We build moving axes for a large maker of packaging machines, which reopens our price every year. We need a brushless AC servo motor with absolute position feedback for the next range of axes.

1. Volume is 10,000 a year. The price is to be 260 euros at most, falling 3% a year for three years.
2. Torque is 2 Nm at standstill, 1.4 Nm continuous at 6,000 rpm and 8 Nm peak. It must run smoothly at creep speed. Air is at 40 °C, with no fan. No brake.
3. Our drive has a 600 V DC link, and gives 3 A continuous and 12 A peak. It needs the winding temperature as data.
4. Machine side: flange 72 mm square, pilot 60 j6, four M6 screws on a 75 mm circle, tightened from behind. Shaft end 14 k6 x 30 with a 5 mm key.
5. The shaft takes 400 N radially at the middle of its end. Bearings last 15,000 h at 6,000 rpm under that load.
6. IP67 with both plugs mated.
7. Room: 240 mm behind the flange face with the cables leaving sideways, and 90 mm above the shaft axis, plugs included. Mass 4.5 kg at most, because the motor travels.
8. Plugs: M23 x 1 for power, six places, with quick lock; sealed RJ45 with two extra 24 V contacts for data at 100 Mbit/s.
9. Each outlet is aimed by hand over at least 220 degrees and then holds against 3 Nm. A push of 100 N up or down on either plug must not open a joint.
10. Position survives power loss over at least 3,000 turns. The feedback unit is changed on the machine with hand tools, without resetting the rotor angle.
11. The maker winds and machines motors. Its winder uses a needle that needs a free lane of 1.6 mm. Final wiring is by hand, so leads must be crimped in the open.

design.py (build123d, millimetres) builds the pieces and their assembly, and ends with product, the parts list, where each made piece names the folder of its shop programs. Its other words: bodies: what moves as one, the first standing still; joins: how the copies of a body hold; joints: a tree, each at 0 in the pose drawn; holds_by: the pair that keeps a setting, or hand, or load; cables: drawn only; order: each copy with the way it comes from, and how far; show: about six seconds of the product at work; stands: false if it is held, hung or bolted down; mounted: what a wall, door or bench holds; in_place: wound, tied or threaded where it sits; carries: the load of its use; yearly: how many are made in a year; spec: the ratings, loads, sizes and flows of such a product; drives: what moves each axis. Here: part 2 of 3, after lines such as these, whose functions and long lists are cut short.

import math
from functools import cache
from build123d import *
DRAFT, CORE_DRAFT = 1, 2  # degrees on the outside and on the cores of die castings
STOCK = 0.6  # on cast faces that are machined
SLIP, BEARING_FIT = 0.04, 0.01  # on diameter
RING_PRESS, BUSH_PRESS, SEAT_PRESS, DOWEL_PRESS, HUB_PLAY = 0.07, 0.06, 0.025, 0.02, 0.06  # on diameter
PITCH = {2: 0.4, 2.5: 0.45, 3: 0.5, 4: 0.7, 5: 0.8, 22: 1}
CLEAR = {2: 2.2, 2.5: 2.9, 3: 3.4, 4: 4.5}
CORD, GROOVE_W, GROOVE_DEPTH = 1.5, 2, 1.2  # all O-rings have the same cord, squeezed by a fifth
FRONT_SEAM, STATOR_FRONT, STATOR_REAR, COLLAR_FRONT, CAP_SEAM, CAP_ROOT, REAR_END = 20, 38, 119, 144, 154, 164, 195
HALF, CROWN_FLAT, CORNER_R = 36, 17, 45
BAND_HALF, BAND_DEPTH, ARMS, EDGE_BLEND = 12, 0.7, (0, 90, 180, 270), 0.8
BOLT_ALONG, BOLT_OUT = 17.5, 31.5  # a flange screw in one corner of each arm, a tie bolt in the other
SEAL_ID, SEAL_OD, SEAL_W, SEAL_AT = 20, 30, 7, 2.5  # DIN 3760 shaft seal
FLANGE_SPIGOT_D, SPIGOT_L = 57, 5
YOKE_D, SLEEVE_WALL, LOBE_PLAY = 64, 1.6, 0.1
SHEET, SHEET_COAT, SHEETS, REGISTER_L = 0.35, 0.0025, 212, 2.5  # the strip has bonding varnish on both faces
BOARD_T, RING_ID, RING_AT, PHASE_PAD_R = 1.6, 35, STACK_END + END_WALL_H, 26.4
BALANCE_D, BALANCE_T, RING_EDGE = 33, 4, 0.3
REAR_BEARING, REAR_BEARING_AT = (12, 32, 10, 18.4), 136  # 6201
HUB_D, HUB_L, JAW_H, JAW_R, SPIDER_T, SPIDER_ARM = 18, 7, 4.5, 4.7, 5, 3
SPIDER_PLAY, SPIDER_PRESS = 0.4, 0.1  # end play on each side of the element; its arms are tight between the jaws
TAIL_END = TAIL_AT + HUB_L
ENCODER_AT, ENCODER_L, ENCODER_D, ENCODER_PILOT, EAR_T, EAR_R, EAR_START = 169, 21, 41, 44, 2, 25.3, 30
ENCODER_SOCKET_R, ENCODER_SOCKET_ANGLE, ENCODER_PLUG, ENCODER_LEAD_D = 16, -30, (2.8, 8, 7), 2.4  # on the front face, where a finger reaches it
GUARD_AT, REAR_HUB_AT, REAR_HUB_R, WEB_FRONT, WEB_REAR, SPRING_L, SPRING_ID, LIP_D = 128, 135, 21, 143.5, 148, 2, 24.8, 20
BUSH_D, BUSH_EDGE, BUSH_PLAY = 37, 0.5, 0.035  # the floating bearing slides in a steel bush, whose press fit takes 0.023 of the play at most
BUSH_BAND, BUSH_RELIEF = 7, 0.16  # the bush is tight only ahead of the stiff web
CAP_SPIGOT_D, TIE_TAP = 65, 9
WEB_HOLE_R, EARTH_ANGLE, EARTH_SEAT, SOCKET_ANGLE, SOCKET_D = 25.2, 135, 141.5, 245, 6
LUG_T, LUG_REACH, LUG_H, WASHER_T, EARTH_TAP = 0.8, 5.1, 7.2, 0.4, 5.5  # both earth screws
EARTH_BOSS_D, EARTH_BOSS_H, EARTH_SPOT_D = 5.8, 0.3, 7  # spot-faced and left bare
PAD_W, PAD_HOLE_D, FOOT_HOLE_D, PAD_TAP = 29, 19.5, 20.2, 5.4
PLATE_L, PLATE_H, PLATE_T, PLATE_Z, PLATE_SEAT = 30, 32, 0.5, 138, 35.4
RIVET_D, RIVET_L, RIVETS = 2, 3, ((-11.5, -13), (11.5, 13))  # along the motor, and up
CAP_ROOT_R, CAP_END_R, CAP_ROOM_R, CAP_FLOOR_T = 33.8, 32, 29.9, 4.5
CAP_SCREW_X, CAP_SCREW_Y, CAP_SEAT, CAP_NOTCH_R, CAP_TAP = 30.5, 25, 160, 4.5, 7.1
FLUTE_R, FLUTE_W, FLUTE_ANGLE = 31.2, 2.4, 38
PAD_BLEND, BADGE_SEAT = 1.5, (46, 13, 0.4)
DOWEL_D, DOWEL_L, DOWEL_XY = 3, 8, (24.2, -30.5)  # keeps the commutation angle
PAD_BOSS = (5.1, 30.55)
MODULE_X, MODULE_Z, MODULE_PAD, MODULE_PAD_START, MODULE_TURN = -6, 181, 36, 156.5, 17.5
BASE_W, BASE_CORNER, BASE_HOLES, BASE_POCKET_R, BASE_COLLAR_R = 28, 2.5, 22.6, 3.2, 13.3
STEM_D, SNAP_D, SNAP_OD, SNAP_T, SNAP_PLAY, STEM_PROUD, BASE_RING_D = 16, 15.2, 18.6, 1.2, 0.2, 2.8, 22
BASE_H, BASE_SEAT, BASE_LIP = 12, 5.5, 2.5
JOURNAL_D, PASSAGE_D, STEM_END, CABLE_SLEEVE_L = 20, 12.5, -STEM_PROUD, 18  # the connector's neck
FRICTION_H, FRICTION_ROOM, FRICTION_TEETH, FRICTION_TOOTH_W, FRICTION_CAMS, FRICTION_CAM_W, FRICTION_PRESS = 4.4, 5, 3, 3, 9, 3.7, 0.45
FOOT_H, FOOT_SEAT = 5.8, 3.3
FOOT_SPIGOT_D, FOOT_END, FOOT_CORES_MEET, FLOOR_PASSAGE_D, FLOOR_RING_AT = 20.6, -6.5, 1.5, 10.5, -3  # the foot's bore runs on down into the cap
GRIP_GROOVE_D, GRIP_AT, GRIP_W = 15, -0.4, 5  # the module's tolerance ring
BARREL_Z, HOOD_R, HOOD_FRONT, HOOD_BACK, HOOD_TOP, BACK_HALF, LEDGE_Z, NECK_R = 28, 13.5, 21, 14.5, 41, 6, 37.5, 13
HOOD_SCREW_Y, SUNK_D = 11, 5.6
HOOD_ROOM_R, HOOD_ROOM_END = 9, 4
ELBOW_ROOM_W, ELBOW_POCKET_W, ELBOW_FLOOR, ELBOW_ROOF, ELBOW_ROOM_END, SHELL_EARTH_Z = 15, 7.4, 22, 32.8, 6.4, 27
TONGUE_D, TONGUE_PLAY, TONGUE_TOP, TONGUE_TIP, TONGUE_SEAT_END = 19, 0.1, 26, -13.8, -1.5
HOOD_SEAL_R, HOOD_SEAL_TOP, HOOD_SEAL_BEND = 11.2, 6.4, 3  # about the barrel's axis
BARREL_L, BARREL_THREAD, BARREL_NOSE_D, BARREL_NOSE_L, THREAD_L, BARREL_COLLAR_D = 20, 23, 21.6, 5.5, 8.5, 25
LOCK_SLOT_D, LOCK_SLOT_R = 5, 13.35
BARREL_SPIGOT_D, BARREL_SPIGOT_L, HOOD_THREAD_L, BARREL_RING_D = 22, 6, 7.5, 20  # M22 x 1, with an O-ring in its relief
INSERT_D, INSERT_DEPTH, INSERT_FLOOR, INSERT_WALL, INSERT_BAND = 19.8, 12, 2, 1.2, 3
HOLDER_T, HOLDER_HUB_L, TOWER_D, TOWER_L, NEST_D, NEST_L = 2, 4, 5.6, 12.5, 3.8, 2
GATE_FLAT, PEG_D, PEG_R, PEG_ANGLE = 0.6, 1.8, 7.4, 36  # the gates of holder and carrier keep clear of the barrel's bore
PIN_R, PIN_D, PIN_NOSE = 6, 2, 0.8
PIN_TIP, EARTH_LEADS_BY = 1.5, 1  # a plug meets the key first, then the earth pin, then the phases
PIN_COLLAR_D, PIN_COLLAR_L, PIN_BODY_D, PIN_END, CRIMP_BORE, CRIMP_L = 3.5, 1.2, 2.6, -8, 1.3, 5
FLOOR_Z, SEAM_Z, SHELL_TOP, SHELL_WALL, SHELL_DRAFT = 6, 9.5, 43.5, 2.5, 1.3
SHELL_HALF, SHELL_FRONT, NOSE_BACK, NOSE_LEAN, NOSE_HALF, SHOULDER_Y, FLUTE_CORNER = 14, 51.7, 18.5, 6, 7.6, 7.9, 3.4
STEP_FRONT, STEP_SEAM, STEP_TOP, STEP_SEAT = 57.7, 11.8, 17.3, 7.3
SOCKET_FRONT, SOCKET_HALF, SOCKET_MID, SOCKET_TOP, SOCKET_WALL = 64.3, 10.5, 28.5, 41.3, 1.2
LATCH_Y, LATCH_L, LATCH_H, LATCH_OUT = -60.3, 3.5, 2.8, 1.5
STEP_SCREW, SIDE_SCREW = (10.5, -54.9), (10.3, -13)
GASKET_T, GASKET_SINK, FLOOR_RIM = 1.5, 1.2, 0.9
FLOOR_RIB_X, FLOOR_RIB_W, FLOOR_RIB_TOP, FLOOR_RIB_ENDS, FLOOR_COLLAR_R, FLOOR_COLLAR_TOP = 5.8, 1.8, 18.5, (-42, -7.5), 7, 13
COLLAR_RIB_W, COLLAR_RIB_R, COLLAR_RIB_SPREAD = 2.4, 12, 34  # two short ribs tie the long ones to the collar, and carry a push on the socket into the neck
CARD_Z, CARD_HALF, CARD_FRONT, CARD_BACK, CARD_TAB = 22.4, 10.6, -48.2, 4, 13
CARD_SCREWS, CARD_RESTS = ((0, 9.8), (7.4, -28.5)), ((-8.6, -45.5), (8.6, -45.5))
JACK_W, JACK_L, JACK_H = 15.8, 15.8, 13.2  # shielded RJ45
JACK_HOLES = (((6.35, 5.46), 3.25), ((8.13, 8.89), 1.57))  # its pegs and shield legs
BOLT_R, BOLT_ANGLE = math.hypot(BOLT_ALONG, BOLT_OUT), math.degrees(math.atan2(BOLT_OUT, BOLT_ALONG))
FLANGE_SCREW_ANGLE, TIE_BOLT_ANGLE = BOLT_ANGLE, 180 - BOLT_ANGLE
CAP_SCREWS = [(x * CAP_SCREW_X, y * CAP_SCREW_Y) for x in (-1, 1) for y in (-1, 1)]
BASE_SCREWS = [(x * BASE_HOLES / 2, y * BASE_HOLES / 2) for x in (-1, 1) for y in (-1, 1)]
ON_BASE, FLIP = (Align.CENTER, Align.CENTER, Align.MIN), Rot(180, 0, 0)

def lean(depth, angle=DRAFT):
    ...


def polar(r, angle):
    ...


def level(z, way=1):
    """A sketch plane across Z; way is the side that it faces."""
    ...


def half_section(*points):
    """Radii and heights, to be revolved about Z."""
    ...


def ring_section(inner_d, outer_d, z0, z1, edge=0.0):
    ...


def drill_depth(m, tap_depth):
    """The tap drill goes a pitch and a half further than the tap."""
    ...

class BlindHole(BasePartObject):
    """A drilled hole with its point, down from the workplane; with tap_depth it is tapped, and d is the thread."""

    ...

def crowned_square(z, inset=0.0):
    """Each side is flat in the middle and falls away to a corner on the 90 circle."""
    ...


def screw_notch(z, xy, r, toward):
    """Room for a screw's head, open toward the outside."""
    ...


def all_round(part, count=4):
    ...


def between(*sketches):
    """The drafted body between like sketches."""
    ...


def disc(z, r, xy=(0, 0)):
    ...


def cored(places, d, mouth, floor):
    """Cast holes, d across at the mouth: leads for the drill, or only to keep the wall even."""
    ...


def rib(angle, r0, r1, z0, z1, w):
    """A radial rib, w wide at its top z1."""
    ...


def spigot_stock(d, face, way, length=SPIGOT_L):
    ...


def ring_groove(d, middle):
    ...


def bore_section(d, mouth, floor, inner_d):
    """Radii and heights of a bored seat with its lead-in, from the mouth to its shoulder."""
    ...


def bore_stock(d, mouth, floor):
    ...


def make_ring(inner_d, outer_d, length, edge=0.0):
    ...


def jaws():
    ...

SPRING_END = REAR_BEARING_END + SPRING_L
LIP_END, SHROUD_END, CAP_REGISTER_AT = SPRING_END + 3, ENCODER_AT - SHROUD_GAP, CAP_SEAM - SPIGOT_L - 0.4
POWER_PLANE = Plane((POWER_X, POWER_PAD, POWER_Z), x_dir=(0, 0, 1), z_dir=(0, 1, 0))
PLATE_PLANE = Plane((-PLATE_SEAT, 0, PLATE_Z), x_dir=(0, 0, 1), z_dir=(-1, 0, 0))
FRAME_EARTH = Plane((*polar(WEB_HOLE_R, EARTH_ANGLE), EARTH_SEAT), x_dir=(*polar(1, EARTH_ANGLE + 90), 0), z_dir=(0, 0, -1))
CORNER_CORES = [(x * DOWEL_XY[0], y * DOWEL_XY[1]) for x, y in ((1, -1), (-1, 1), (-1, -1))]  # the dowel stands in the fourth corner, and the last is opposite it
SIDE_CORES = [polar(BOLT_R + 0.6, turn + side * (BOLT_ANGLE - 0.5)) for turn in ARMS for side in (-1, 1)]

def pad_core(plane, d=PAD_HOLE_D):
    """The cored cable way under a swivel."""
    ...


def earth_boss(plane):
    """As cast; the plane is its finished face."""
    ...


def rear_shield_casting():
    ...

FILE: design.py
@cache
def make_rear_shield():
    with BuildPart() as p:
        add(rear_shield_casting())
        revolve(spigot_stock(YOKE_D, STATOR_REAR, -1, REGISTER_L), Axis.Z, mode=Mode.SUBTRACT)
        revolve(half_section((0, REAR_HUB_AT), *bore_section(BUSH_D, REAR_HUB_AT, SPRING_END, 0)), Axis.Z, mode=Mode.SUBTRACT)
        revolve(ring_section(CAP_SPIGOT_D - 4, 2 * CORNER_R + 2, CAP_SEAM, CAP_SEAM + 1), Axis.Z, mode=Mode.SUBTRACT)
        revolve(half_section((CAP_SPIGOT_D / 2 - 2, CAP_SEAM), *bore_section(CAP_SPIGOT_D, CAP_SEAM, CAP_REGISTER_AT, CAP_SPIGOT_D - 4)), Axis.Z, mode=Mode.SUBTRACT)
        with Locations(POWER_PLANE):
            Box(PAD_W + 2, PAD_W + 2, 2, align=ON_BASE, mode=Mode.SUBTRACT)
            with GridLocations(BASE_HOLES, BASE_HOLES, 2, 2):
                BlindHole(3, tap_depth=PAD_TAP)
        with Locations(PLATE_PLANE):
            Box(2 * PLATE_L, PLATE_H + 1, 2, align=ON_BASE, mode=Mode.SUBTRACT)
            with Locations(*RIVETS):
                BlindHole(RIVET_D, RIVET_L)
        with Locations(level(STATOR_REAR, -1)), PolarLocations(BOLT_R, 4, -TIE_BOLT_ANGLE):
            BlindHole(4, tap_depth=TIE_TAP)
        with Locations(level(CAP_SEAM)):
            with GridLocations(2 * CAP_SCREW_X, 2 * CAP_SCREW_Y, 2, 2):
                BlindHole(4, tap_depth=CAP_TAP)
            with Locations(DOWEL_XY):
                BlindHole(DOWEL_D - DOWEL_PRESS, DOWEL_L / 2 + 1.5)
        with Locations(FRAME_EARTH):
            Cylinder(EARTH_SPOT_D / 2, 2 * STOCK, align=ON_BASE, mode=Mode.SUBTRACT)
        with Locations(level(WEB_REAR)):
            with Locations(polar(WEB_HOLE_R, EARTH_ANGLE)):
                Cylinder(3 / 2, 2 * (WEB_REAR - EARTH_SEAT), mode=Mode.SUBTRACT)
            with Locations(polar(WEB_HOLE_R, SOCKET_ANGLE)):
                Cylinder(SOCKET_D / 2, 2 * (WEB_REAR - WEB_FRONT) + 2, mode=Mode.SUBTRACT)
    return p.part


BUSH_BORE, BUSH_L = REAR_BEARING[1] + BUSH_PLAY, SPRING_END - REAR_HUB_AT


def make_bearing_bush():
    """Its relieved end leads it into the hub."""
    with BuildPart() as p:
        revolve(ring_section(BUSH_BORE, BUSH_D + BUSH_PRESS, 0, BUSH_L, BUSH_EDGE), Axis.Z)
        revolve(ring_section(BUSH_D + BUSH_PRESS - BUSH_RELIEF, BUSH_D + 1, BUSH_BAND, BUSH_L), Axis.Z, mode=Mode.SUBTRACT)
    return p.part


PLATE_CORNER = 1.5


def make_rating_plate():
    with BuildPart() as p:
        with BuildSketch():
            RectangleRounded(PLATE_L, PLATE_H, PLATE_CORNER)
            with Locations(*RIVETS):
                Circle(CLEAR[RIVET_D] / 2, mode=Mode.SUBTRACT)
        extrude(amount=PLATE_T)
    return p.part


# ================================================================ Encoder cap
MODULE_PLANE = Plane((MODULE_X, MODULE_PAD, MODULE_Z), x_dir=(0, 0, 1), z_dir=(0, 1, 0))
CAP_RING_AT, BOSS_FACE = CAP_SEAM - 2.3, ENCODER_AT + EAR_T
ENCODER_TAP, EAR_SEAT_R, ENCODER_SHAFT_D = 7, EAR_R + 3.1, 12
CAP_PILOT_D = CAP_SPIGOT_D - 0.06  # more play than the bearing shields have: the coupling takes it up


def cap_flute(z, floor):
    with BuildSketch(level(z)) as s:
        Polygon((floor, -FLUTE_W / 2), (floor + 3.5, -FLUTE_W / 2 - 3.2), (floor + 3.5, FLUTE_W / 2 + 3.2), (floor, FLUTE_W / 2), align=None)
    return s.sketch


def cup_section(z, r, less):
    """The round cup, with the module's pad blended into it."""
    with BuildSketch() as s:
        Circle(r)
        with Locations((MODULE_X, MODULE_PAD + STOCK)):
            Rectangle(PAD_W - 2 * less, 17, align=(Align.CENTER, Align.MAX))
        fillet(s.vertices().filter_by_position(Axis.Y, 1, MODULE_PAD), PAD_BLEND)
    return s.sketch.moved(Location((0, 0, z)))


def cap_cores():
    front, under_pad = CAP_SEAM - STOCK, [(x, y) for x, y in SIDE_CORES if x < 0 and y > BOLT_OUT - 1]
    beside_notches, shallow = [(x, y) for x, y in SIDE_CORES if abs(x) > BOLT_OUT - 1], CAP_SEAT - 1.5  # these stop a wall short of the screws' notches
    leads = cored(CAP_SCREWS, CLEAR[4] - 0.4, front, CAP_SEAT) + cored([DOWEL_XY], DOWEL_D - 0.3, front, CAP_SEAM + DOWEL_L / 2)
    corners = cored(CORNER_CORES[:-1], 5, front, shallow)  # none opposite the dowel, so that the cap seats only one way up
    return leads + corners + [core for xy in SIDE_CORES for core in cored([xy], 4, front, shallow if xy in beside_notches else CAP_ROOT + (2.5 if xy in under_pad else -2))]


def module_pad_cores():
    screws = [MODULE_PLANE.location * lead for lead in cored(BASE_SCREWS, 2.4, STOCK, -PAD_TAP)]
    return [pad_core(MODULE_PLANE, FOOT_HOLE_D), *screws]


def cap_plate():
    front = CAP_SEAM - STOCK
    with BuildPart() as p:
        loft([crowned_square(front, 0.1), crowned_square(CAP_ROOT, 0.1 + lean(CAP_ROOT - front))], ruled=True)
        fillet(p.faces().sort_by(Axis.Z)[-1].edges(), EDGE_BLEND)
        for xy in CAP_SCREWS:
            out = 0 if xy[0] > 0 else 180
            loft([screw_notch(CAP_SEAT, xy, CAP_NOTCH_R, out), screw_notch(CAP_ROOT, xy, CAP_NOTCH_R + 0.2, out)], ruled=True, mode=Mode.SUBTRACT)
    return p.part


@cache
def cap_casting():
    front, tip, floor = CAP_SEAM - STOCK, CAP_SEAM - SPIGOT_L, REAR_END - CAP_FLOOR_T
    flute = between(cap_flute(CAP_ROOT, FLUTE_R), cap_flute(REAR_END, FLUTE_R - lean(REAR_END - CAP_ROOT)))
    floor_r = CAP_ROOM_R - lean(floor - tip, 1.5)
    with BuildPart() as p:
        loft([cup_section(CAP_ROOT, CAP_ROOT_R, -0.2), cup_section(REAR_END, CAP_END_R, 0.3)], ruled=True)
        fillet(p.faces().sort_by(Axis.Z)[-1].edges().sort_by(Axis.Y)[:-1], 1)
        with BuildSketch(level(REAR_END)):  # seat for a badge
            RectangleRounded(*BADGE_SEAT[:2], 0.5)
        extrude(amount=-BADGE_SEAT[2], taper=10, mode=Mode.SUBTRACT)
        add([flute.rotate(Axis.Z, turn) for turn in (0, FLUTE_ANGLE, 180 - FLUTE_ANGLE, 180, 180 + FLUTE_ANGLE, 270, -FLUTE_ANGLE)], mode=Mode.SUBTRACT)
        add(cap_plate())
        with Locations((MODULE_X, MODULE_PAD + STOCK, CAP_ROOT)):  # the pad runs on over the plate
            Box(PAD_W + 0.4, 5, CAP_ROOT - MODULE_PAD_START, align=(Align.CENTER, Align.MAX, Align.MAX))
        # spigot, room and the encoder's three bosses
        loft([disc(tip, CAP_SPIGOT_D / 2 + 0.4), disc(front, CAP_SPIGOT_D / 2 + STOCK)])
        revolve(half_section((0, tip), (CAP_ROOM_R, tip), (floor_r, floor - 1.5), (floor_r - 1.5, floor), (0, floor)), Axis.Z, mode=Mode.SUBTRACT)
        add([rib(EAR_START + turn, ENCODER_PILOT / 2 - STOCK, CAP_ROOM_R + 1, floor + 0.5, BOSS_FACE - STOCK, 6.5) for turn in (0, 120, 240)])
        loft([disc(CAP_ROOT + 2.5, 2.4, PAD_BOSS), disc(floor + 0.5, 3, PAD_BOSS)])  # closes a screw hole of the foot
        add(module_pad_cores() + cap_cores(), mode=Mode.SUBTRACT)
    return p.part


@cache
def make_encoder_cap():
    with BuildPart() as p:
        add(cap_casting())
        revolve(spigot_stock(CAP_PILOT_D, CAP_SEAM, -1), Axis.Z, mode=Mode.SUBTRACT)
        revolve(ring_groove(CAP_SPIGOT_D, CAP_RING_AT), Axis.Z, mode=Mode.SUBTRACT)
        revolve(ring_section(0, 2 * EAR_SEAT_R, BOSS_FACE - 1, BOSS_FACE), Axis.Z, mode=Mode.SUBTRACT)
        revolve(bore_stock(ENCODER_PILOT, BOSS_FACE, BOSS_FACE + 3), Axis.Z, mode=Mode.SUBTRACT)
        with Locations(MODULE_PLANE):
            Box(3 * PAD_W, PAD_W + 2, 2, align=ON_BASE, mode=Mode.SUBTRACT)
            with GridLocations(BASE_HOLES, BASE_HOLES, 2, 2):
                BlindHole(3, tap_depth=PAD_TAP)
        with Locations(level(CAP_SEAT)), GridLocations(2 * CAP_SCREW_X, 2 * CAP_SCREW_Y, 2, 2):
            Hole(CLEAR[4] / 2, CAP_SEAT - CAP_SEAM)
        with Locations(level(BOSS_FACE, -1)), PolarLocations(EAR_R, 3, -EAR_START):
            BlindHole(3, tap_depth=ENCODER_TAP)
        with Locations(Plane((*DOWEL_XY, CAP_SEAM), z_dir=(0, 0, -1))):
            BlindHole(DOWEL_D + 0.1, DOWEL_L / 2 + 0.5)
    return p.part


ENCODER_SOCKET, ENCODER_SOCKET_H = Rot(0, 0, ENCODER_SOCKET_ANGLE) * Pos(ENCODER_SOCKET_R, 0, 0) * FLIP, 4


def encoder_plug_section():
    """Two cut corners key it."""
    with BuildSketch() as s:
        Rectangle(*ENCODER_PLUG[:2])
        chamfer(s.vertices().group_by(Axis.X)[0], 0.8)
    return s.sketch


def make_encoder_body():
    with BuildPart() as p:
        Cylinder(ENCODER_D / 2, ENCODER_L, align=ON_BASE)
        chamfer(p.edges().sort_by(Axis.Z)[-1], 1)
        Cylinder((ENCODER_PILOT - SLIP) / 2, EAR_T + 2.5, align=ON_BASE)
        with BuildSketch():
            with PolarLocations(EAR_R - 4, 3, EAR_START):
                SlotCenterToCenter(8, 6)
            with PolarLocations(EAR_R, 3, EAR_START):
                Circle(CLEAR[3] / 2, mode=Mode.SUBTRACT)
        extrude(amount=EAR_T)
        Cylinder(15.2, ENCODER_L - 5, align=ON_BASE, mode=Mode.SUBTRACT)
        revolve(ring_section(ENCODER_SHAFT_D + 0.2, 31, 0, ENCODER_L - 11), Axis.Z)
        thick, wide, _ = ENCODER_PLUG
        with Locations(ENCODER_SOCKET):
            Box(thick + 2, wide + 2, ENCODER_SOCKET_H, align=ON_BASE)
            extrude(ENCODER_SOCKET * encoder_plug_section(), ENCODER_SOCKET_H, mode=Mode.SUBTRACT)
    return p.part


def make_encoder_cable_plug():
    with BuildPart() as p:
        extrude(encoder_plug_section(), ENCODER_PLUG[2])
    return p.part


def make_encoder_shaft():
    """Coupling jaws, shaft and code disc."""
    nose, disc_z, r = TAIL_END + SPIDER_T + 2 * SPIDER_PLAY - ENCODER_AT, ENCODER_L - 10.5, ENCODER_SHAFT_D / 2
    with BuildPart() as p:
        revolve(half_section((0, nose), (HUB_D / 2, nose), (HUB_D / 2, -1), (r, -1), (r, disc_z - 0.4), (8, disc_z - 0.4), (8, disc_z + 2), (14.5, disc_z + 2), (14.5, disc_z + 3),
                             (4, disc_z + 3), (4, ENCODER_L - 5.1), (0, ENCODER_L - 5.1)), Axis.Z)
        extrude(Pos(0, 0, nose) * Rot(0, 0, 90) * jaws(), JAW_H, dir=(0, 0, -1))
    return p.part


# ================================================================ Swivel bases
def base_flange(height, seat, toe):
    """A square flange whose corners slope up from the height toe, past the screw seats, to a round collar."""
    shoulder, corner, groove_r = height - 1, BASE_W / math.sqrt(2) - 1, BASE_RING_D / 2
    with BuildPart() as p:
        with BuildSketch():
            RectangleRounded(BASE_W, BASE_W, BASE_CORNER)
        extrude(amount=shoulder, taper=DRAFT)
        for z, half in ((0, corner + 2), (toe, corner + 0.2), (shoulder, BASE_COLLAR_R + 0.3)):
            with BuildSketch(level(z)):
                Rectangle(2 * half, 2 * half, rotation=45)
        loft(ruled=True, mode=Mode.INTERSECT)
        loft([disc(shoulder, BASE_COLLAR_R), disc(height, BASE_COLLAR_R - 0.1)])
        xy = (BASE_HOLES / 2, BASE_HOLES / 2)
        add(all_round(between(screw_notch(seat, xy, BASE_POCKET_R - 0.1, 45), screw_notch(height, xy, BASE_POCKET_R + 0.1, 45))), mode=Mode.SUBTRACT)
        revolve(half_section((groove_r - 0.25, 0), (groove_r + GROOVE_W - 0.05, 0), (groove_r + GROOVE_W - 0.15, GROOVE_DEPTH), (groove_r - 0.15, GROOVE_DEPTH)), Axis.Z, mode=Mode.SUBTRACT)
    return p.part


BASE_CORES_MEET = BASE_LIP + 0.3


@cache
def connector_base_casting():
    bore_r, stem_r = JOURNAL_D / 2 - 0.3, STEM_D / 2 - 0.3
    with BuildPart() as p:
        add(base_flange(BASE_H, BASE_SEAT, BASE_SEAT - 1))
        with BuildSketch(level(BASE_H - 3)):  # a nub keeps the elbow from turning right round
            with PolarLocations(NECK_R + 1, 1, 156):
                RectangleRounded(1.5, 4.5, 0.4)
        extrude(amount=5.1, taper=DRAFT)
        with BuildSketch():
            RectangleRounded(BASE_W, BASE_W, BASE_CORNER)
        extrude(amount=2 * BASE_H, taper=DRAFT, mode=Mode.INTERSECT)
        # the bore, and notches for the friction sleeve's teeth
        with PolarLocations(STEM_D / 2, FRICTION_TEETH, 60):
            Box(JOURNAL_D - STEM_D - 0.5, FRICTION_TOOTH_W + 0.2, BASE_CORES_MEET, align=ON_BASE, mode=Mode.SUBTRACT)
        revolve(half_section((0, 0), (stem_r - 0.1, 0), (stem_r, BASE_CORES_MEET), (bore_r - 0.2, BASE_CORES_MEET), (bore_r + 0.1, BASE_H), (0, BASE_H)), Axis.Z, mode=Mode.SUBTRACT)
    return p.part


@cache
def module_foot_casting():
    bore_r, spigot_r = STEM_D / 2 - 0.3, FOOT_SPIGOT_D / 2
    with BuildPart() as p:
        add(base_flange(FOOT_H, FOOT_SEAT, FOOT_SEAT))  # level under the whole of each screw's head
        # spigot and bore
        revolve(half_section((0, FOOT_END), (spigot_r - 0.5, FOOT_END), (spigot_r - lean(-FOOT_END), FOOT_END + 0.4), (spigot_r, 0), (0, 0)), Axis.Z)
        revolve(half_section((0, FOOT_END), (bore_r, FOOT_END), (bore_r - 0.3, FOOT_CORES_MEET), (bore_r, FOOT_H), (0, FOOT_H)), Axis.Z, mode=Mode.SUBTRACT)
    return p.part


# radii and heights of the bored swivel seats
BASE_BORE = [*bore_section(JOURNAL_D, BASE_H, BASE_LIP, STEM_D + SLIP), ((STEM_D + SLIP) / 2, -0.5)]
FOOT_BORE = bore_section(STEM_D + SLIP, FOOT_H, FOOT_END - 0.5, 0)[:-1]

def finished_base(casting, bore):
    with BuildPart() as p:
        add(casting)
        revolve(half_section((0, bore[0][1]), *bore, (0, bore[-1][1])), Axis.Z, mode=Mode.SUBTRACT)
        with GridLocations(BASE_HOLES, BASE_HOLES, 2, 2):
            Hole(CLEAR[3] / 2)
    return p.part


def make_connector_base():
    return finished_base(connector_base_casting(), BASE_BORE)


def make_module_foot():
    return finished_base(module_foot_casting(), FOOT_BORE)


def make_friction_sleeve():
    """90 Shore A, fitted dry; its teeth lock into the base, and the elbow's stem squeezes its cams against the bore: about 3.5 Nm"""
    with BuildPart() as p:
        with BuildSketch():
            Circle(JOURNAL_D / 2)
            Circle(JOURNAL_D / 2 - 1, mode=Mode.SUBTRACT)
            with PolarLocations(STEM_D / 2 + 0.4, FRICTION_CAMS, 60):
                RectangleRounded(2.4, FRICTION_CAM_W, 0.6)
            Circle(STEM_D / 2 - FRICTION_PRESS, mode=Mode.SUBTRACT)
        extrude(amount=FRICTION_H)
        with PolarLocations(STEM_D / 2 + 1.15, FRICTION_TEETH, 60):
            Box(1, FRICTION_TOOTH_W, 2, align=(Align.CENTER, Align.CENTER, Align.MAX))
    return p.part


# The turned necks: radii and heights from tip to shoulder, and the grooves as (name, floor diameter, from, to)
STEM_R, JOURNAL_R, JOURNAL_END, ELBOW_RING_AT, FLOOR_END = (STEM_D - SLIP) / 2, (JOURNAL_D - 0.06) / 2, BASE_LIP + FRICTION_ROOM, BASE_H - 2.4, FOOT_END - STEM_PROUD
ELBOW_NECK = [(STEM_R - 0.4, STEM_END), (STEM_R, STEM_END + 0.4), (STEM_R, JOURNAL_END), (JOURNAL_R - 0.3, JOURNAL_END), (JOURNAL_R, JOURNAL_END + 0.3), (JOURNAL_R, BASE_H), (NECK_R + 0.3, BASE_H)]
FLOOR_NECK = [(STEM_R - 0.4, FLOOR_END), (STEM_R, FLOOR_END + 0.4), (STEM_R, FOOT_H), (NECK_R + 0.3, FOOT_H)]
ELBOW_GROOVES = [("O-ring", JOURNAL_D - 2 * GROOVE_DEPTH, ELBOW_RING_AT - GROOVE_W / 2, ELBOW_RING_AT + GROOVE_W / 2), ("snap ring", SNAP_D, -SNAP_T - SNAP_PLAY, 0)]
FLOOR_GROOVES = [("tolerance ring", GRIP_GROOVE_D, GRIP_AT - 0.1, GRIP_AT + GRIP_W + 0.1), ("O-ring", STEM_D + SLIP - 2 * GROOVE_DEPTH, FLOOR_RING_AT - GROOVE_W / 2, FLOOR_RING_AT + GROOVE_W / 2),
                 ("snap ring", SNAP_D, FOOT_END - SNAP_T - SNAP_PLAY, FOOT_END)]


def cast_neck(tip, shoulder, r, *steps):
    return half_section((0, tip), (STEM_D / 2 + 0.3, tip), *steps, (r - 0.05, shoulder - 0.4), (r, shoulder + 0.5), (0, shoulder + 0.5))


def neck_stock(neck, grooves):
    with BuildPart() as p:
        revolve(half_section(*neck, (neck[-1][0], neck[0][1])), Axis.Z)
        for _, floor_d, z0, z1 in grooves:
            revolve(ring_section(floor_d, JOURNAL_D + 1, z0, z1), Axis.Z)
    return p.part


# ================================================================ Power connector
MITRE = Plane((0, 0, BARREL_Z), x_dir=(1, 0, 0), z_dir=(0, -1, 1))
BARREL_PLANE = Plane((0, -HOOD_FRONT, BARREL_Z), x_dir=(1, 0, 0), z_dir=(0, -1, 0))
SHELL_EARTH = Plane((0, ELBOW_ROOM_END - EARTH_BOSS_H, SHELL_EARTH_Z), x_dir=(-1, 0, 0), z_dir=(0, -1, 0))
HOOD_TAP = 5.3


def elbow_side():
    """The elbow's side of the seam: behind the mitre and under the ledge."""
    with BuildPart() as p:
        with BuildSketch(Plane.YZ):
            Polygon((-BARREL_Z - 10, -10), (60, -10), (60, LEDGE_Z), (LEDGE_Z - BARREL_Z, LEDGE_Z), align=None)
        extrude(amount=60, both=True)
    return p.part


def connector_plan(z):
    less = lean(abs(z - BARREL_Z))
    side, back = HOOD_R + 2, HOOD_BACK - less
    with BuildSketch(level(z)) as s:
        Polygon((-side, -HOOD_FRONT), (side, -HOOD_FRONT), (side, back - 11), (BACK_HALF, back), (-BACK_HALF, back), (-side, back - 11), align=None)
    return s.sketch


@cache
def connector_body():
    """The level tube that elbow and hood share, with a flat top and a bevelled back."""
    with BuildPart() as p:
        with Locations(BARREL_PLANE):
            Cylinder(HOOD_R, HOOD_FRONT + HOOD_BACK + 1, align=(Align.CENTER, Align.CENTER, Align.MAX))
        chamfer(p.edges().sort_by(Axis.Y)[0], 1.2)
        loft([connector_plan(z) for z in (BASE_H, BARREL_Z, HOOD_TOP)], ruled=True, mode=Mode.INTERSECT)
    return p.part


def hood_seal_line(wider=0.0):
    """On the mitre: round like the tube, and flattened under the hood's screw."""
    with BuildSketch(MITRE) as s:
        Ellipse(HOOD_SEAL_R + wider, HOOD_SEAL_R * math.sqrt(2) + wider)
        with Locations((0, HOOD_SEAL_TOP * math.sqrt(2) + wider)):
            Rectangle(2 * HOOD_R, HOOD_R, align=(Align.CENTER, Align.MIN), mode=Mode.SUBTRACT)
        fillet(s.vertices().group_by(Axis.Y)[-1], HOOD_SEAL_BEND + wider)
    return s.sketch


def seal_band(width, depth):
    """Sunk into the mitre along the barrel's axis."""
    with BuildPart() as p:
        extrude(hood_seal_line(width / 2), depth * math.sqrt(2), dir=(0, 1, 0))
        extrude(hood_seal_line(-width / 2), depth * math.sqrt(2), dir=(0, 1, 0), mode=Mode.SUBTRACT)
    return p.part


def hood_groove():
    return seal_band(GROOVE_W, GROOVE_DEPTH)


def elbow_core(x, wide, z0, z1, corner, end):
    def section(y):
        more = lean(end - y)
        with BuildSketch(Plane.XZ.offset(-y)) as s:
            with Locations((x, (z0 + z1) / 2)):
                RectangleRounded(wide + 2 * more, z1 - z0 + 2 * more, corner + more)
        return s.sketch
    return between(section(-HOOD_FRONT), section(end))


def lower_pocket(floor):
    return elbow_core(0, ELBOW_POCKET_W, floor, ELBOW_FLOOR + 1.5, 1.5, HOOD_BACK - 3)


def elbow_room():
    """The room for the leads; three pockets round the earth screw's boss keep the back wall even"""
    with BuildPart() as p:
        add(elbow_core(0, ELBOW_ROOM_W, ELBOW_FLOOR, ELBOW_ROOF, 5.2, ELBOW_ROOM_END))
        add(lower_pocket(ELBOW_FLOOR - 3))
        add([elbow_core(side * 5.1, 4, SHELL_EARTH_Z - 3, SHELL_EARTH_Z + 3, 1.8, HOOD_BACK - 4.2) for side in (-1, 1)])
    return p.part


def earth_core():
    return SHELL_EARTH.location * cored([(0, 0)], 2.3, STOCK, -EARTH_TAP)[0]


def tongue():
    """Its two horns reach into the hood's bore and hold its front down, so that the plug has no lever on the screw"""
    r, length = (TONGUE_D - TONGUE_PLAY) / 2, TONGUE_SEAT_END - TONGUE_TIP
    with BuildPart() as p:
        with Locations(BARREL_PLANE.offset(-HOOD_FRONT - TONGUE_SEAT_END)):
            Cone(r + 0.03, r - 0.07, length, align=ON_BASE)
        chamfer(p.edges().filter_by(GeomType.CIRCLE).sort_by(Axis.Y)[0], 0.4)
        with BuildSketch(Plane.YZ):
            Polygon((TONGUE_TIP, 0), (TONGUE_SEAT_END, 0), (TONGUE_SEAT_END, TONGUE_TOP), (TONGUE_TIP, TONGUE_TOP - lean(length)), align=None)
        extrude(amount=HOOD_R, both=True, mode=Mode.INTERSECT)
        add(lower_pocket(BASE_H), mode=Mode.SUBTRACT)  # parts the horns
    return p.part


@cache
def elbow_casting():
    shoulder, journal = BASE_H, JOURNAL_D / 2 + 0.3
    with BuildPart() as p:
        add(connector_body())
        loft([disc(shoulder + 0.5, NECK_R), disc(BARREL_Z, NECK_R + 0.3)])
        add(elbow_side(), mode=Mode.INTERSECT)
        revolve(cast_neck(STEM_END, shoulder, NECK_R, (STEM_D / 2 + 0.5, JOURNAL_END - 0.4), (journal, JOURNAL_END - 0.4), (journal + 0.15, shoulder - 0.4)), Axis.Z)
        with BuildSketch(level(shoulder + 3.5, -1)):  # the lug that meets the base's nub
            with Locations((0, 0.1 - NECK_R)):
                Rectangle(3, 3)
        extrude(amount=3.2, taper=CORE_DRAFT)
        # tongue, cable way and seal groove
        add(tongue())
        add([elbow_room(), hood_groove()], mode=Mode.SUBTRACT)
        loft([disc(STEM_END, PASSAGE_D / 2 + 0.1), disc(ELBOW_FLOOR + 2, PASSAGE_D / 2 - 0.4)], mode=Mode.SUBTRACT)
        add(earth_boss(SHELL_EARTH))
        add(earth_core(), mode=Mode.SUBTRACT)
    return p.part


@cache
def make_connector_elbow():
    with BuildPart() as p:
        add(elbow_casting())
        add(neck_stock(ELBOW_NECK, ELBOW_GROOVES), mode=Mode.SUBTRACT)
        with Locations((0, HOOD_SCREW_Y, LEDGE_Z)):
            BlindHole(2.5, tap_depth=HOOD_TAP)
        with Locations(SHELL_EARTH):
            Cylinder(EARTH_SPOT_D / 2, 2 * STOCK, align=ON_BASE, mode=Mode.SUBTRACT)
            BlindHole(3, tap_depth=EARTH_TAP)
    return p.part


BARREL_GROOVE_D, HOOD_TAP_D, HOOD_BORE_L = BARREL_RING_D + 0.5, BARREL_SPIGOT_D - PITCH[BARREL_SPIGOT_D], drill_depth(BARREL_SPIGOT_D, HOOD_THREAD_L)
HOOD_SEAT = [*bore_section(BARREL_GROOVE_D + 2 * GROOVE_DEPTH, 0, -GROOVE_W, HOOD_TAP_D), (HOOD_TAP_D / 2, -HOOD_BORE_L), (TONGUE_D / 2, -HOOD_BORE_L)]  # for the barrel's O-ring and thread


def hood_room():
    """The barrel's seat as cast, and the room for the wires"""
    seat, floor = HOOD_TAP_D / 2 - 0.4, 0.3 - HOOD_BORE_L
    with BuildPart() as p:
        revolve(half_section((0, 0), (seat + 0.1, 0), (seat - 0.1, floor), (HOOD_ROOM_R + 0.25, floor), (HOOD_ROOM_R - 0.25, -HOOD_FRONT - HOOD_ROOM_END), (0, -HOOD_FRONT - HOOD_ROOM_END)), Axis.Z)
    return p.part.moved(BARREL_PLANE.location)


@cache
def hood_casting():
    with BuildPart() as p:
        add(connector_body())
        chamfer(p.faces().sort_by(Axis.Z)[-1].edges().sort_by(Axis.Y)[-1], 0.5)
        for side in (-1, 1):
            # four fine grooves along each shoulder
            with BuildSketch(Plane.XZ.offset(-HOOD_ROOM_END)):
                for angle in (16, 29, 42, 55):
                    x, z = polar(HOOD_R - 0.35, angle)
                    Polygon((side * x, BARREL_Z + z), (side * (x + 2), BARREL_Z + z - 0.1), (side * (x - 0.1), BARREL_Z + z + 2), align=None)
            extrude(amount=HOOD_ROOM_END + HOOD_FRONT - 2.5, dir=(0, -1, 0), mode=Mode.SUBTRACT)
        with BuildSketch(level(BARREL_Z - 1, -1)):  # a pad low on each side
            with Locations((0, 10.5)):
                RectangleRounded(2 * HOOD_R - 0.6, 6.5, 1)
        extrude(amount=6.5, taper=6)
        add(elbow_side(), mode=Mode.SUBTRACT)
        add(hood_room(), mode=Mode.SUBTRACT)
    return p.part


@cache
def make_connector_hood():
    with BuildPart() as p:
        add(hood_casting())
        revolve(half_section((0, 0), *HOOD_SEAT, (0, -HOOD_BORE_L)).moved(BARREL_PLANE.location), Axis(BARREL_PLANE.origin, (0, -1, 0)), mode=Mode.SUBTRACT)
        with Locations(BARREL_PLANE):  # the barrel's thread and the tongue's seat
            Hole(BARREL_SPIGOT_D / 2, HOOD_THREAD_L)
            Hole(TONGUE_D / 2, HOOD_FRONT + TONGUE_SEAT_END)
        with Locations((0, HOOD_SCREW_Y, HOOD_TOP)):
            CounterSinkHole(CLEAR[2.5] / 2, SUNK_D / 2, HOOD_TOP - LEDGE_Z, 90)
    return p.part


def make_hood_seal():
    """An O-ring as it lies in the elbow's groove, with a rectangular cord of the same area"""
    return seal_band(math.pi / 4 * CORD, CORD)


THREAD_AT = BARREL_L - BARREL_NOSE_L - THREAD_L
INSERT_AT = BARREL_L - INSERT_DEPTH - INSERT_FLOOR
HOLDER_AT = INSERT_AT - HOLDER_T
BARREL_BORE, BARREL_RELIEF = 2 * HOOD_ROOM_R, (21.6, THREAD_AT - 2, THREAD_AT)
LOCK_SLOT_END, SPIGOT_R = THREAD_AT - 0.5, BARREL_SPIGOT_D / 2
BARREL_SPIGOT = [(SPIGOT_R, 0), (SPIGOT_R, 0.6 - BARREL_SPIGOT_L), (SPIGOT_R - 0.6, -BARREL_SPIGOT_L)]


def barrel_outline():
    """From the mouth to the collar: nose, thread, a land and the collar's slope."""
    nose, thread, collar = BARREL_NOSE_D / 2, BARREL_THREAD / 2, BARREL_COLLAR_D / 2
    return [(nose - 0.3, BARREL_L), (nose, BARREL_L - 0.3), (nose, BARREL_L - BARREL_NOSE_L), (thread, BARREL_L - BARREL_NOSE_L - 0.7), (thread, 2.2), (collar, 0.8), (collar, 0)]


@cache
def make_connector_barrel():
    with BuildPart() as p:
        revolve(half_section(*barrel_outline(), *BARREL_SPIGOT, (BARREL_BORE / 2, BARREL_SPIGOT[-1][1]), (BARREL_BORE / 2, HOLDER_AT), (INSERT_D / 2, HOLDER_AT), (INSERT_D / 2, BARREL_L)), Axis.Z)
        revolve(ring_section(BARREL_GROOVE_D, BARREL_COLLAR_D, -GROOVE_W, 0), Axis.Z, mode=Mode.SUBTRACT)
        revolve(ring_section(BARREL_RELIEF[0], BARREL_COLLAR_D, *BARREL_RELIEF[1:]), Axis.Z, mode=Mode.SUBTRACT)
        with BuildSketch(level(LOCK_SLOT_END)):  # slots for a quick-lock nut
            with PolarLocations(LOCK_SLOT_R, 4, 45):
                Circle(LOCK_SLOT_D / 2)
        extrude(amount=BARREL_L, mode=Mode.SUBTRACT)
    return p.part


PIN_PLACES = [(0, 0), *(polar(PIN_R, 72 * k) for k in range(5))]
PIN_SEATS = [EARTH_LEADS_BY - NEST_L] + [-NEST_L] * 5  # the front of each collar; the earth pin, in the middle, stands further forward
INSERT_R = (INSERT_D - 0.2) / 2


@cache
def make_contact_carrier():
    """A cup that lines the barrel. Its stubs nest in the holder, lengthen the creepage path, and keep the pins from being drawn out."""
    top, r = INSERT_FLOOR + INSERT_DEPTH, INSERT_R
    with BuildPart() as p:
        revolve(half_section((0, 0), (r - 0.3, 0), (r, 0.3), (r, INSERT_BAND), (r - 0.1, top), (r - INSERT_WALL + 0.1, top), (r - INSERT_WALL - 0.05, INSERT_FLOOR + 0.5), (r - INSERT_WALL - 0.55, INSERT_FLOOR), (0, INSERT_FLOOR)), Axis.Z)
        with BuildSketch(level(INSERT_FLOOR)):  # keys the plug from the mouth on
            with PolarLocations(r - INSERT_WALL, 1, 108):
                Rectangle(1.6, 1.6)
        extrude(amount=INSERT_DEPTH, taper=0.6)
        for xy, seat in zip(PIN_PLACES, PIN_SEATS):
            with Locations(xy):
                Cone(NEST_D / 2 - 0.03, NEST_D / 2, -seat, align=(Align.CENTER, Align.CENTER, Align.MAX))
        with Locations(polar(PEG_R, PEG_ANGLE)):  # a peg through the holder, with the gate on its free end
            Cone(PEG_D / 2 - 0.05, PEG_D / 2, NEST_L, align=(Align.CENTER, Align.CENTER, Align.MAX))
        with Locations(*PIN_PLACES):
            Hole(PIN_D / 2 + 0.05)
    return p.part


def pin_room(seat):
    nest, body, floor = NEST_D / 2 + 0.05, PIN_BODY_D / 2 + 0.05, seat - PIN_COLLAR_L
    with BuildPart() as p:
        revolve(half_section((0, 0), (nest + 0.05, 0), (nest, floor), (body, floor), (body + lean(TOWER_L + floor, 0.7), -TOWER_L), (0, -TOWER_L)), Axis.Z)
    return p.part


@cache
def make_contact_holder():
    """It stands on the barrel's shoulder and takes the plug's push on the pins' collars; a tower shrouds each crimp but the earth pin's"""
    with BuildPart() as p:
        revolve(half_section((0, 0), (INSERT_R, 0), (INSERT_R - 0.03, 0.3 - HOLDER_T), (INSERT_R - 0.3, -HOLDER_T), (0, -HOLDER_T)), Axis.Z)
        split(bisect_by=Plane((GATE_FLAT - INSERT_R, 0, 0), z_dir=(1, 0, lean(1))))  # a flat for the gate
        with Locations(polar(PEG_R, PEG_ANGLE)):
            Hole(PEG_D / 2 + 0.15)
        for places, r, length in ((PIN_PLACES[:1], PIN_R - 1.6, HOLDER_HUB_L), (PIN_PLACES[1:], TOWER_D / 2, TOWER_L)):
            with Locations(*places):
                Cone(r - lean(length, 0.7), r + 0.05, length, align=(Align.CENTER, Align.CENTER, Align.MAX))
        add([Pos(*xy) * pin_room(seat) for xy, seat in zip(PIN_PLACES, PIN_SEATS)], mode=Mode.SUBTRACT)
    return p.part


PIN_L = NEST_L + INSERT_FLOOR + INSERT_DEPTH - PIN_TIP


@cache
def make_contact_pin():
    """Its collar is shut in between holder and carrier"""
    r, collar, body = PIN_D / 2, PIN_COLLAR_D / 2, PIN_BODY_D / 2
    with BuildPart() as p:
        revolve(half_section((0, PIN_L), (r, PIN_L), (r, 0), (collar, 0), (collar, -PIN_COLLAR_L), (body, -PIN_COLLAR_L), (body, PIN_END + 0.2), (body - 0.2, PIN_END), (0, PIN_END)), Axis.Z)
        fillet(p.edges().filter_by(GeomType.CIRCLE).sort_by(Axis.Z)[-1], PIN_NOSE)
        with Locations(level(PIN_END, -1)):  # crimp cup for 0.75 mm2
            BlindHole(CRIMP_BORE, CRIMP_L)
    return p.part


# ================================================================ Interface module
FLOOR_TOP, SIDE_TAP, POST_TAP = SEAM_Z - GASKET_SINK, 6, 4.5
WINDOW = (12.6, 11.6, CARD_Z + BOARD_T + JACK_H / 2)  # for the RJ45 plug: wide, high, middle


def module_plan(z, inset=0.0, at=None, bosses=None):
    """The shell's outline at height z: a long box with a round nose between two flutes."""
    less = inset + lean(abs(z - SEAM_Z), SHELL_DRAFT)
    nose_y = -lean(abs(z - SEAM_Z), NOSE_LEAN)
    with BuildSketch() as s:
        with Locations((0, nose_y)):
            Circle(NOSE_BACK - inset)
        Rectangle(2 * NOSE_BACK, SHELL_FRONT - less, align=(Align.CENTER, Align.MAX))
        Rectangle(2 * (SHELL_HALF - less), 4 * SHELL_FRONT, mode=Mode.INTERSECT)
        for side in (-1, 1):
            with Locations((side * (NOSE_HALF - less + 10), SHOULDER_Y - less + 10)):
                RectangleRounded(20, 20, FLUTE_CORNER + less / 2, mode=Mode.SUBTRACT)
        sharp = [v for v in s.vertices() if abs(abs(v.X) - SHELL_HALF + less) < 0.01 or v.Y > SHOULDER_Y + FLUTE_CORNER + 0.2]
        fillet(sharp, 1.2 if not inset else 0.5)
        if bosses:  # round the two side screws
            for side in (-1, 1):
                with Locations((side * (SIDE_SCREW[0] + 3), SIDE_SCREW[1])):
                    SlotCenterToCenter(6, 2 * bosses, mode=Mode.SUBTRACT)
    return s.sketch.moved(Location((0, 0, z if at is None else at)))


def socket_section(y, inset):
    """The plug's collar: flat on top, round below."""
    half, top = SOCKET_HALF - inset, SOCKET_TOP - inset
    with BuildSketch(Plane.XZ.offset(-y)) as s:
        with BuildLine():
            Polyline((half, SOCKET_MID), (half - 0.2, top - 5), (half - 1, top), (1 - half, top), (0.2 - half, top - 5), (-half, SOCKET_MID))
            ThreePointArc((-half, SOCKET_MID), (0, SOCKET_MID - half + 1.5), (half, SOCKET_MID))
        make_face()
        fillet(s.vertices().group_by(Axis.Y)[-1], 0.6)
    return s.sketch


def socket_room():
    wide, high, middle = WINDOW
    wall = 0.8 - SHELL_FRONT
    with BuildPart() as p:
        loft([socket_section(-SOCKET_FRONT, SOCKET_WALL), socket_section(wall, SOCKET_WALL + 0.4)], ruled=True)
        with BuildSketch(Plane.XZ.offset(-wall)):
            with Locations((0, middle)):
                RectangleRounded(wide, high, 0.8)
        extrude(amount=-SHELL_WALL - 1, taper=CORE_DRAFT)
    return p.part


def step_section(y, less):
    with BuildSketch(Plane.XZ.offset(-y)) as s:
        with Locations((0, STEP_SEAM)):
            Rectangle(2 * (SHELL_HALF - 0.25 - less), STEP_TOP - STEP_SEAM - less, align=(Align.CENTER, Align.MIN))
        fillet(s.vertices().group_by(Axis.Y)[-1], 0.6)
    return s.sketch


def shell_room():
    ceiling = SHELL_TOP - SHELL_WALL
    return between(module_plan(SEAM_Z, SHELL_WALL, bosses=2.5), module_plan(ceiling, SHELL_WALL, bosses=3.1))


def shell_body():
    return between(module_plan(SEAM_Z), module_plan(SHELL_TOP))


@cache
def shell_casting():
    with BuildPart() as p:
        add(shell_body())
        fillet(p.faces().sort_by(Axis.Z)[-1].edges(), 0.7)
        loft([socket_section(1.5 - SHELL_FRONT, -0.25), socket_section(-SOCKET_FRONT, 0)], ruled=True)
        loft([step_section(1.5 - SHELL_FRONT, 0), step_section(-STEP_FRONT, 0.2)], ruled=True)
        with BuildSketch(level(SOCKET_MID)):  # latch lugs, ramped toward the plug
            tip, back, front = SOCKET_HALF + LATCH_OUT, LATCH_Y + LATCH_L / 2, LATCH_Y - LATCH_L / 2
            Polygon((tip, back), (-tip, back), (-tip, front + 1.4), (0.8 - SOCKET_HALF, front - 0.8), (SOCKET_HALF - 0.8, front - 0.8), (tip, front + 1.4), align=None)
        extrude(amount=LATCH_H, taper=CORE_DRAFT)
        with Locations((0, -20.5, SHELL_TOP)):  # sunk name panel
            Box(9.5, 36, 0.5, mode=Mode.SUBTRACT)
        add(shell_room(), mode=Mode.SUBTRACT)
        add(socket_room(), mode=Mode.SUBTRACT)
    return p.part


def both_sides(xy):
    return [(-xy[0], xy[1]), xy]


@cache
def make_module_shell():
    with BuildPart() as p:
        add(shell_casting())
        with Locations(*[(*xy, STEP_SEAM) for xy in both_sides(STEP_SCREW)]):
            Cylinder(2.5 / 2, STEP_TOP - STEP_SEAM, align=ON_BASE, mode=Mode.SUBTRACT)
        with Locations(*[Plane((*xy, SEAM_Z), z_dir=(0, 0, -1)) for xy in both_sides(SIDE_SCREW)]):
            BlindHole(2.5, tap_depth=SIDE_TAP)
    return p.part


def floor_step(z, back):
    less = lean(abs(z - SEAM_Z), CORE_DRAFT)
    with BuildSketch(level(z)) as s:
        with Locations((0, less - STEP_FRONT)):
            RectangleRounded(2 * (SHELL_HALF - 0.3 - less), STEP_FRONT - back - 2 * less, 0.8, align=(Align.CENTER, Align.MIN))
    return s.sketch


@cache
def floor_casting():
    with BuildPart() as p:
        loft([module_plan(FLOOR_Z), module_plan(SEAM_Z)], ruled=True)
        loft([floor_step(z, SHELL_FRONT - 2) for z in (FLOOR_Z, SEAM_Z)], ruled=True)
        loft([floor_step(z, SHELL_FRONT + 0.1) for z in (SEAM_Z, STEP_SEAM)], ruled=True)
        for side in (-1, 1):  # room for the heads of the front screws
            for z, wide in ((FLOOR_Z, 9.8), (STEP_SEAT, 9.5)):
                with BuildSketch(level(z)):
                    with Locations((side * (STEP_SCREW[0] + 2), STEP_SCREW[1] - 2)):
                        RectangleRounded(wide, wide, 2.5)
            loft(ruled=True, mode=Mode.SUBTRACT)
        # gasket seat, neck, collar, ribs, cable way and the board's posts
        extrude(module_plan(SEAM_Z, FLOOR_RIM), GASKET_SINK, dir=(0, 0, -1), mode=Mode.SUBTRACT)
        revolve(cast_neck(FLOOR_END, FOOT_H, NECK_R - 1, (STEM_D / 2 + 0.55, FOOT_H - 0.4)), Axis.Z)
        loft([disc(FLOOR_TOP, FLOOR_COLLAR_R + 0.2), disc(FLOOR_COLLAR_TOP, FLOOR_COLLAR_R)])
        with BuildSketch(level(FLOOR_TOP)):
            with Locations(*both_sides((FLOOR_RIB_X, sum(FLOOR_RIB_ENDS) / 2))):
                SlotOverall(FLOOR_RIB_ENDS[1] - FLOOR_RIB_ENDS[0], FLOOR_RIB_W + 2 * lean(FLOOR_RIB_TOP - FLOOR_TOP), rotation=90)
        extrude(amount=FLOOR_RIB_TOP - FLOOR_TOP, taper=DRAFT)
        add(rib(90, FLOOR_COLLAR_R - 1, CARD_SCREWS[0][1] + 1, FLOOR_TOP, FLOOR_COLLAR_TOP, COLLAR_RIB_W))
        add([rib(270 + side * COLLAR_RIB_SPREAD, FLOOR_COLLAR_R - 1.5, COLLAR_RIB_R, FLOOR_TOP, FLOOR_COLLAR_TOP, COLLAR_RIB_W) for side in (-1, 1)])
        r = FLOOR_PASSAGE_D / 2  # both mouths are broken, so that the leads don't chafe
        revolve(half_section((0, FLOOR_END), (r + 0.8, FLOOR_END), (r + 0.2, FLOOR_END + 0.6), (r - 0.2, FLOOR_COLLAR_TOP - 0.6), (r + 0.4, FLOOR_COLLAR_TOP), (0, FLOOR_COLLAR_TOP)), Axis.Z, mode=Mode.SUBTRACT)
        for places, r in ((CARD_SCREWS, 2.1), (CARD_RESTS, 1.1)):
            with Locations(*[(*xy, FLOOR_TOP) for xy in places]):
                Cone(r + 0.3, r, CARD_Z - FLOOR_TOP, align=ON_BASE)
    return p.part


@cache
def make_module_floor():
    with BuildPart() as p:
        add(floor_casting())
        add(neck_stock(FLOOR_NECK, FLOOR_GROOVES), mode=Mode.SUBTRACT)
        with Locations(*both_sides(STEP_SCREW)):
            Hole(CLEAR[2.5] / 2)
        with Locations(*[Plane((*xy, FLOOR_Z), z_dir=(0, 0, -1)) for xy in both_sides(SIDE_SCREW)]):
            CounterSinkHole(CLEAR[2.5] / 2, SUNK_D / 2, SEAM_Z - FLOOR_Z, 90)
        with Locations(*[(*xy, CARD_Z) for xy in CARD_SCREWS]):
            BlindHole(2, tap_depth=POST_TAP)
    return p.part


@cache
def make_module_gasket():
    """50 Shore A; the floor's rim stops the shell when it is squeezed by a fifth"""
    with BuildPart() as p:
        with BuildSketch():
            add(module_plan(SEAM_Z, FLOOR_RIM + 0.1, at=0))
            add(module_plan(SEAM_Z, SHELL_WALL + 0.4, at=0, bosses=3), mode=Mode.SUBTRACT)
            with Locations(*both_sides(SIDE_SCREW)):
                Circle(2.7 / 2, mode=Mode.SUBTRACT)
        extrude(amount=GASKET_T)
    return p.part


def card_outline():
    """Corners of the interface board, with a notch at each side boss and a tab into the nose"""
    notch_x, notch_y, tab = SIDE_SCREW[0] - 3.4, SIDE_SCREW[1], 3.8
    side = [(CARD_HALF, CARD_FRONT), (CARD_HALF, notch_y - 4.6), (notch_x, notch_y - 2), (notch_x, notch_y + 2), (CARD_HALF, notch_y + 4.6), (CARD_HALF, CARD_BACK), (tab + 3, CARD_BACK), (tab, CARD_BACK + 3), (tab, CARD_TAB)]
    return side + [(-x, y) for x, y in side[::-1]]


def make_interface_board():
    with BuildPart() as p:
        with BuildSketch():
            Polygon(*card_outline(), align=None)
            with Locations(*CARD_SCREWS):
                Circle(CLEAR[2] / 2, mode=Mode.SUBTRACT)
            for (x, y), d in JACK_HOLES:
                with Locations(*both_sides((x, CARD_FRONT + y))):
                    Circle(d / 2, mode=Mode.SUBTRACT)
        extrude(amount=BOARD_T)
    return p.part


# ================================================================ Bought parts
def six_lobe_recess(m, top):
    """ISO 10664: T20, T10 and T8"""
    across, depth = {4: (3.95, 1.7), 3: (2.8, 1.2), 2.5: (2.4, 0.9)}[m]
    with BuildPart() as p:
        with BuildSketch(level(top)):
            Circle(across / 2)
            with PolarLocations(0.55 * across, 6):
                Circle(0.19 * across, mode=Mode.SUBTRACT)
        extrude(amount=-depth)
    return p.part


def make_cap_screw(m, length):
    """ISO 14579 in M4, and the lower cheese head of ISO 14580 in M3."""
    head, high = {4: (7, 4), 3: (5.5, 2.4)}[m]
    with BuildPart() as p:
        revolve(half_section((0, -length), (0.38 * m, -length), (m / 2, 0.12 * m - length), (m / 2, 0), (head / 2, 0), (head / 2, high), (0, high)), Axis.Z)
        fillet(p.edges().filter_by(GeomType.CIRCLE).sort_by(Axis.Z)[-1], 0.5)
        add(six_lobe_recess(m, high), mode=Mode.SUBTRACT)
    return p.part


def make_pan_screw(m, length):
    """ISO 7045"""
    head, high = {3: (5.6, 2.4), 2.5: (5, 2.1), 2: (4, 1.6)}[m]
    with BuildPart() as p:
        revolve(half_section((0, -length), (0.38 * m, -length), (m / 2, 0.12 * m - length), (m / 2, 0), (head / 2, 0), (head / 2, high), (0, high)), Axis.Z)
        fillet(p.edges().filter_by(GeomType.CIRCLE).sort_by(Axis.Z)[-1], 0.5 * high)
        with Locations((0, 0, high)):
            Box(m, 0.22 * m, 1.1 * high, mode=Mode.SUBTRACT)
            Box(0.22 * m, m, 1.1 * high, mode=Mode.SUBTRACT)
    return p.part


def make_sunk_screw(m, length):
    """ISO 10642"""
    with BuildPart() as p:
        revolve(half_section((0, -length), (0.4 * m, -length), (m / 2, 0.1 * m - length), (m / 2, -0.62 * m), (1.12 * m, 0), (0, 0)), Axis.Z)
        with BuildSketch():
            RegularPolygon(0.3 * m, 6, major_radius=False)
        extrude(amount=-0.44 * m, mode=Mode.SUBTRACT)
    return p.part


def make_hood_screw(m, length):
    """ISO 14581"""
    head, cone = 4.7, (SUNK_D - m) / 2
    with BuildPart() as p:
        revolve(half_section((0, -length), (0.4 * m, -length), (m / 2, 0.1 * m - length), (m / 2, -cone), (head / 2, (head - SUNK_D) / 2), (head / 2, -0.05), (0, -0.05)), Axis.Z)
        add(six_lobe_recess(m, 0), mode=Mode.SUBTRACT)
    return p.part


def make_drive_rivet():
    with BuildPart() as p:
        Cylinder(0.9 * RIVET_D, 1.2, align=ON_BASE)
        fillet(p.edges().sort_by(Axis.Z)[-1], 1.1)
        Cylinder(RIVET_D / 2, RIVET_L, align=(Align.CENTER, Align.CENTER, Align.MAX))
    return p.part


def make_dowel():
    with BuildPart() as p:
        Cylinder(DOWEL_D / 2, DOWEL_L, align=ON_BASE)
        chamfer(p.edges().filter_by(GeomType.CIRCLE), 0.3)
    return p.part


def make_o_ring(bore):
    with BuildPart() as p:
        Torus((bore + CORD) / 2, CORD / 2)
    return p.part


def ball_row(bearing, play=0.0):
    bore, outside, width, _ = bearing
    with BuildPart() as p:
        with Locations((0, 0, width / 2)):
            Torus((bore + outside) / 4, 0.155 * (outside - bore) + play)
    return p.part


def make_inner_ring(bearing):
    with BuildPart() as p:
        add(make_ring(bearing[0], bearing[3], bearing[2], RING_EDGE))
        add(ball_row(bearing, 0.02), mode=Mode.SUBTRACT)
    return p.part


def make_outer_ring(bearing):
    """With its balls and seals."""
    with BuildPart() as p:
        add(make_ring(bearing[3] + 0.5, bearing[1], bearing[2], RING_EDGE))
        add(ball_row(bearing))
    return p.part


def make_clip(inner_d, outer_d, thick):
    """As it sits in its groove, without its eyes"""
    with BuildPart() as p:
        revolve(ring_section(inner_d, outer_d, 0, thick), Axis.Z, 330)
    return p.part


def make_shaft_seal():
    """Its open side and sprung lip face the outside; the second lip, toward the bearing, keeps a fill of grease behind it."""
    r, out = SEAL_ID / 2, SEAL_OD / 2 + 0.1
    with BuildPart() as p:
        revolve(half_section((out, 0), (out, SEAL_W), (out - 1.4, SEAL_W), (out - 1.8, 6.2), (r + 1.4, 6.2), (r + 1, 6.7), (r - 0.05, 6.7), (r + 0.7, 4.5), (r - 0.15, 2.2), (r + 0.7, 1.2), (r + 1.9, 1.2), (r + 1.6, 4.8),
                             (out - 1.3, 4.8), (out - 1.3, 0)), Axis.Z)
    return p.part


def make_tolerance_ring():
    """An open ring of stainless strip, whose waves press on the foot's bore; drawn as one wave all round, a little into the bore"""
    r, strip, crest = GRIP_GROOVE_D / 2, 0.2, (STEM_D + SLIP) / 2 + 0.1
    inside = [(r, 0), (r, 0.8), (crest - strip, 1.5), (crest - strip, GRIP_W - 1.5), (r, GRIP_W - 0.8), (r, GRIP_W)]
    with BuildPart() as p:
        revolve(half_section(*inside, *[(x + strip, z) for x, z in inside[::-1]]), Axis.Z, 345)
    return p.part

def make_wave_spring():
    """Drawn at its fitted height, a little into the bearing that it presses on, and with straight waves"""
    sheet, crest = 0.4, (REAR_BEARING[1] - 4) / 2
    xs = (-crest - 3, -crest, -0.7 * crest, 0, 0.7 * crest, crest, crest + 3)
    low, high = -0.15, SPRING_L - sheet
    wave = list(zip(xs, (high, high, low, high, low, high, high)))
    with BuildPart() as p:
        with BuildSketch(Plane.XZ):
            with BuildLine():
                for lift in (0, sheet):
                    for (x0, z0), (x1, z1) in zip(wave, wave[1:]):
                        Bezier((x0, z0 + lift), ((x0 + x1) / 2, z0 + lift), ((x0 + x1) / 2, z1 + lift), (x1, z1 + lift))
                for x, z in (wave[0], wave[-1]):
                    Line((x, z), (x, z + sheet))
            make_face()
        extrude(amount=REAR_BEARING[1], both=True)
        revolve(ring_section(SPRING_ID, REAR_BEARING[1] - 0.4, -1, SPRING_L + 1), Axis.Z, mode=Mode.INTERSECT)
    return p.part
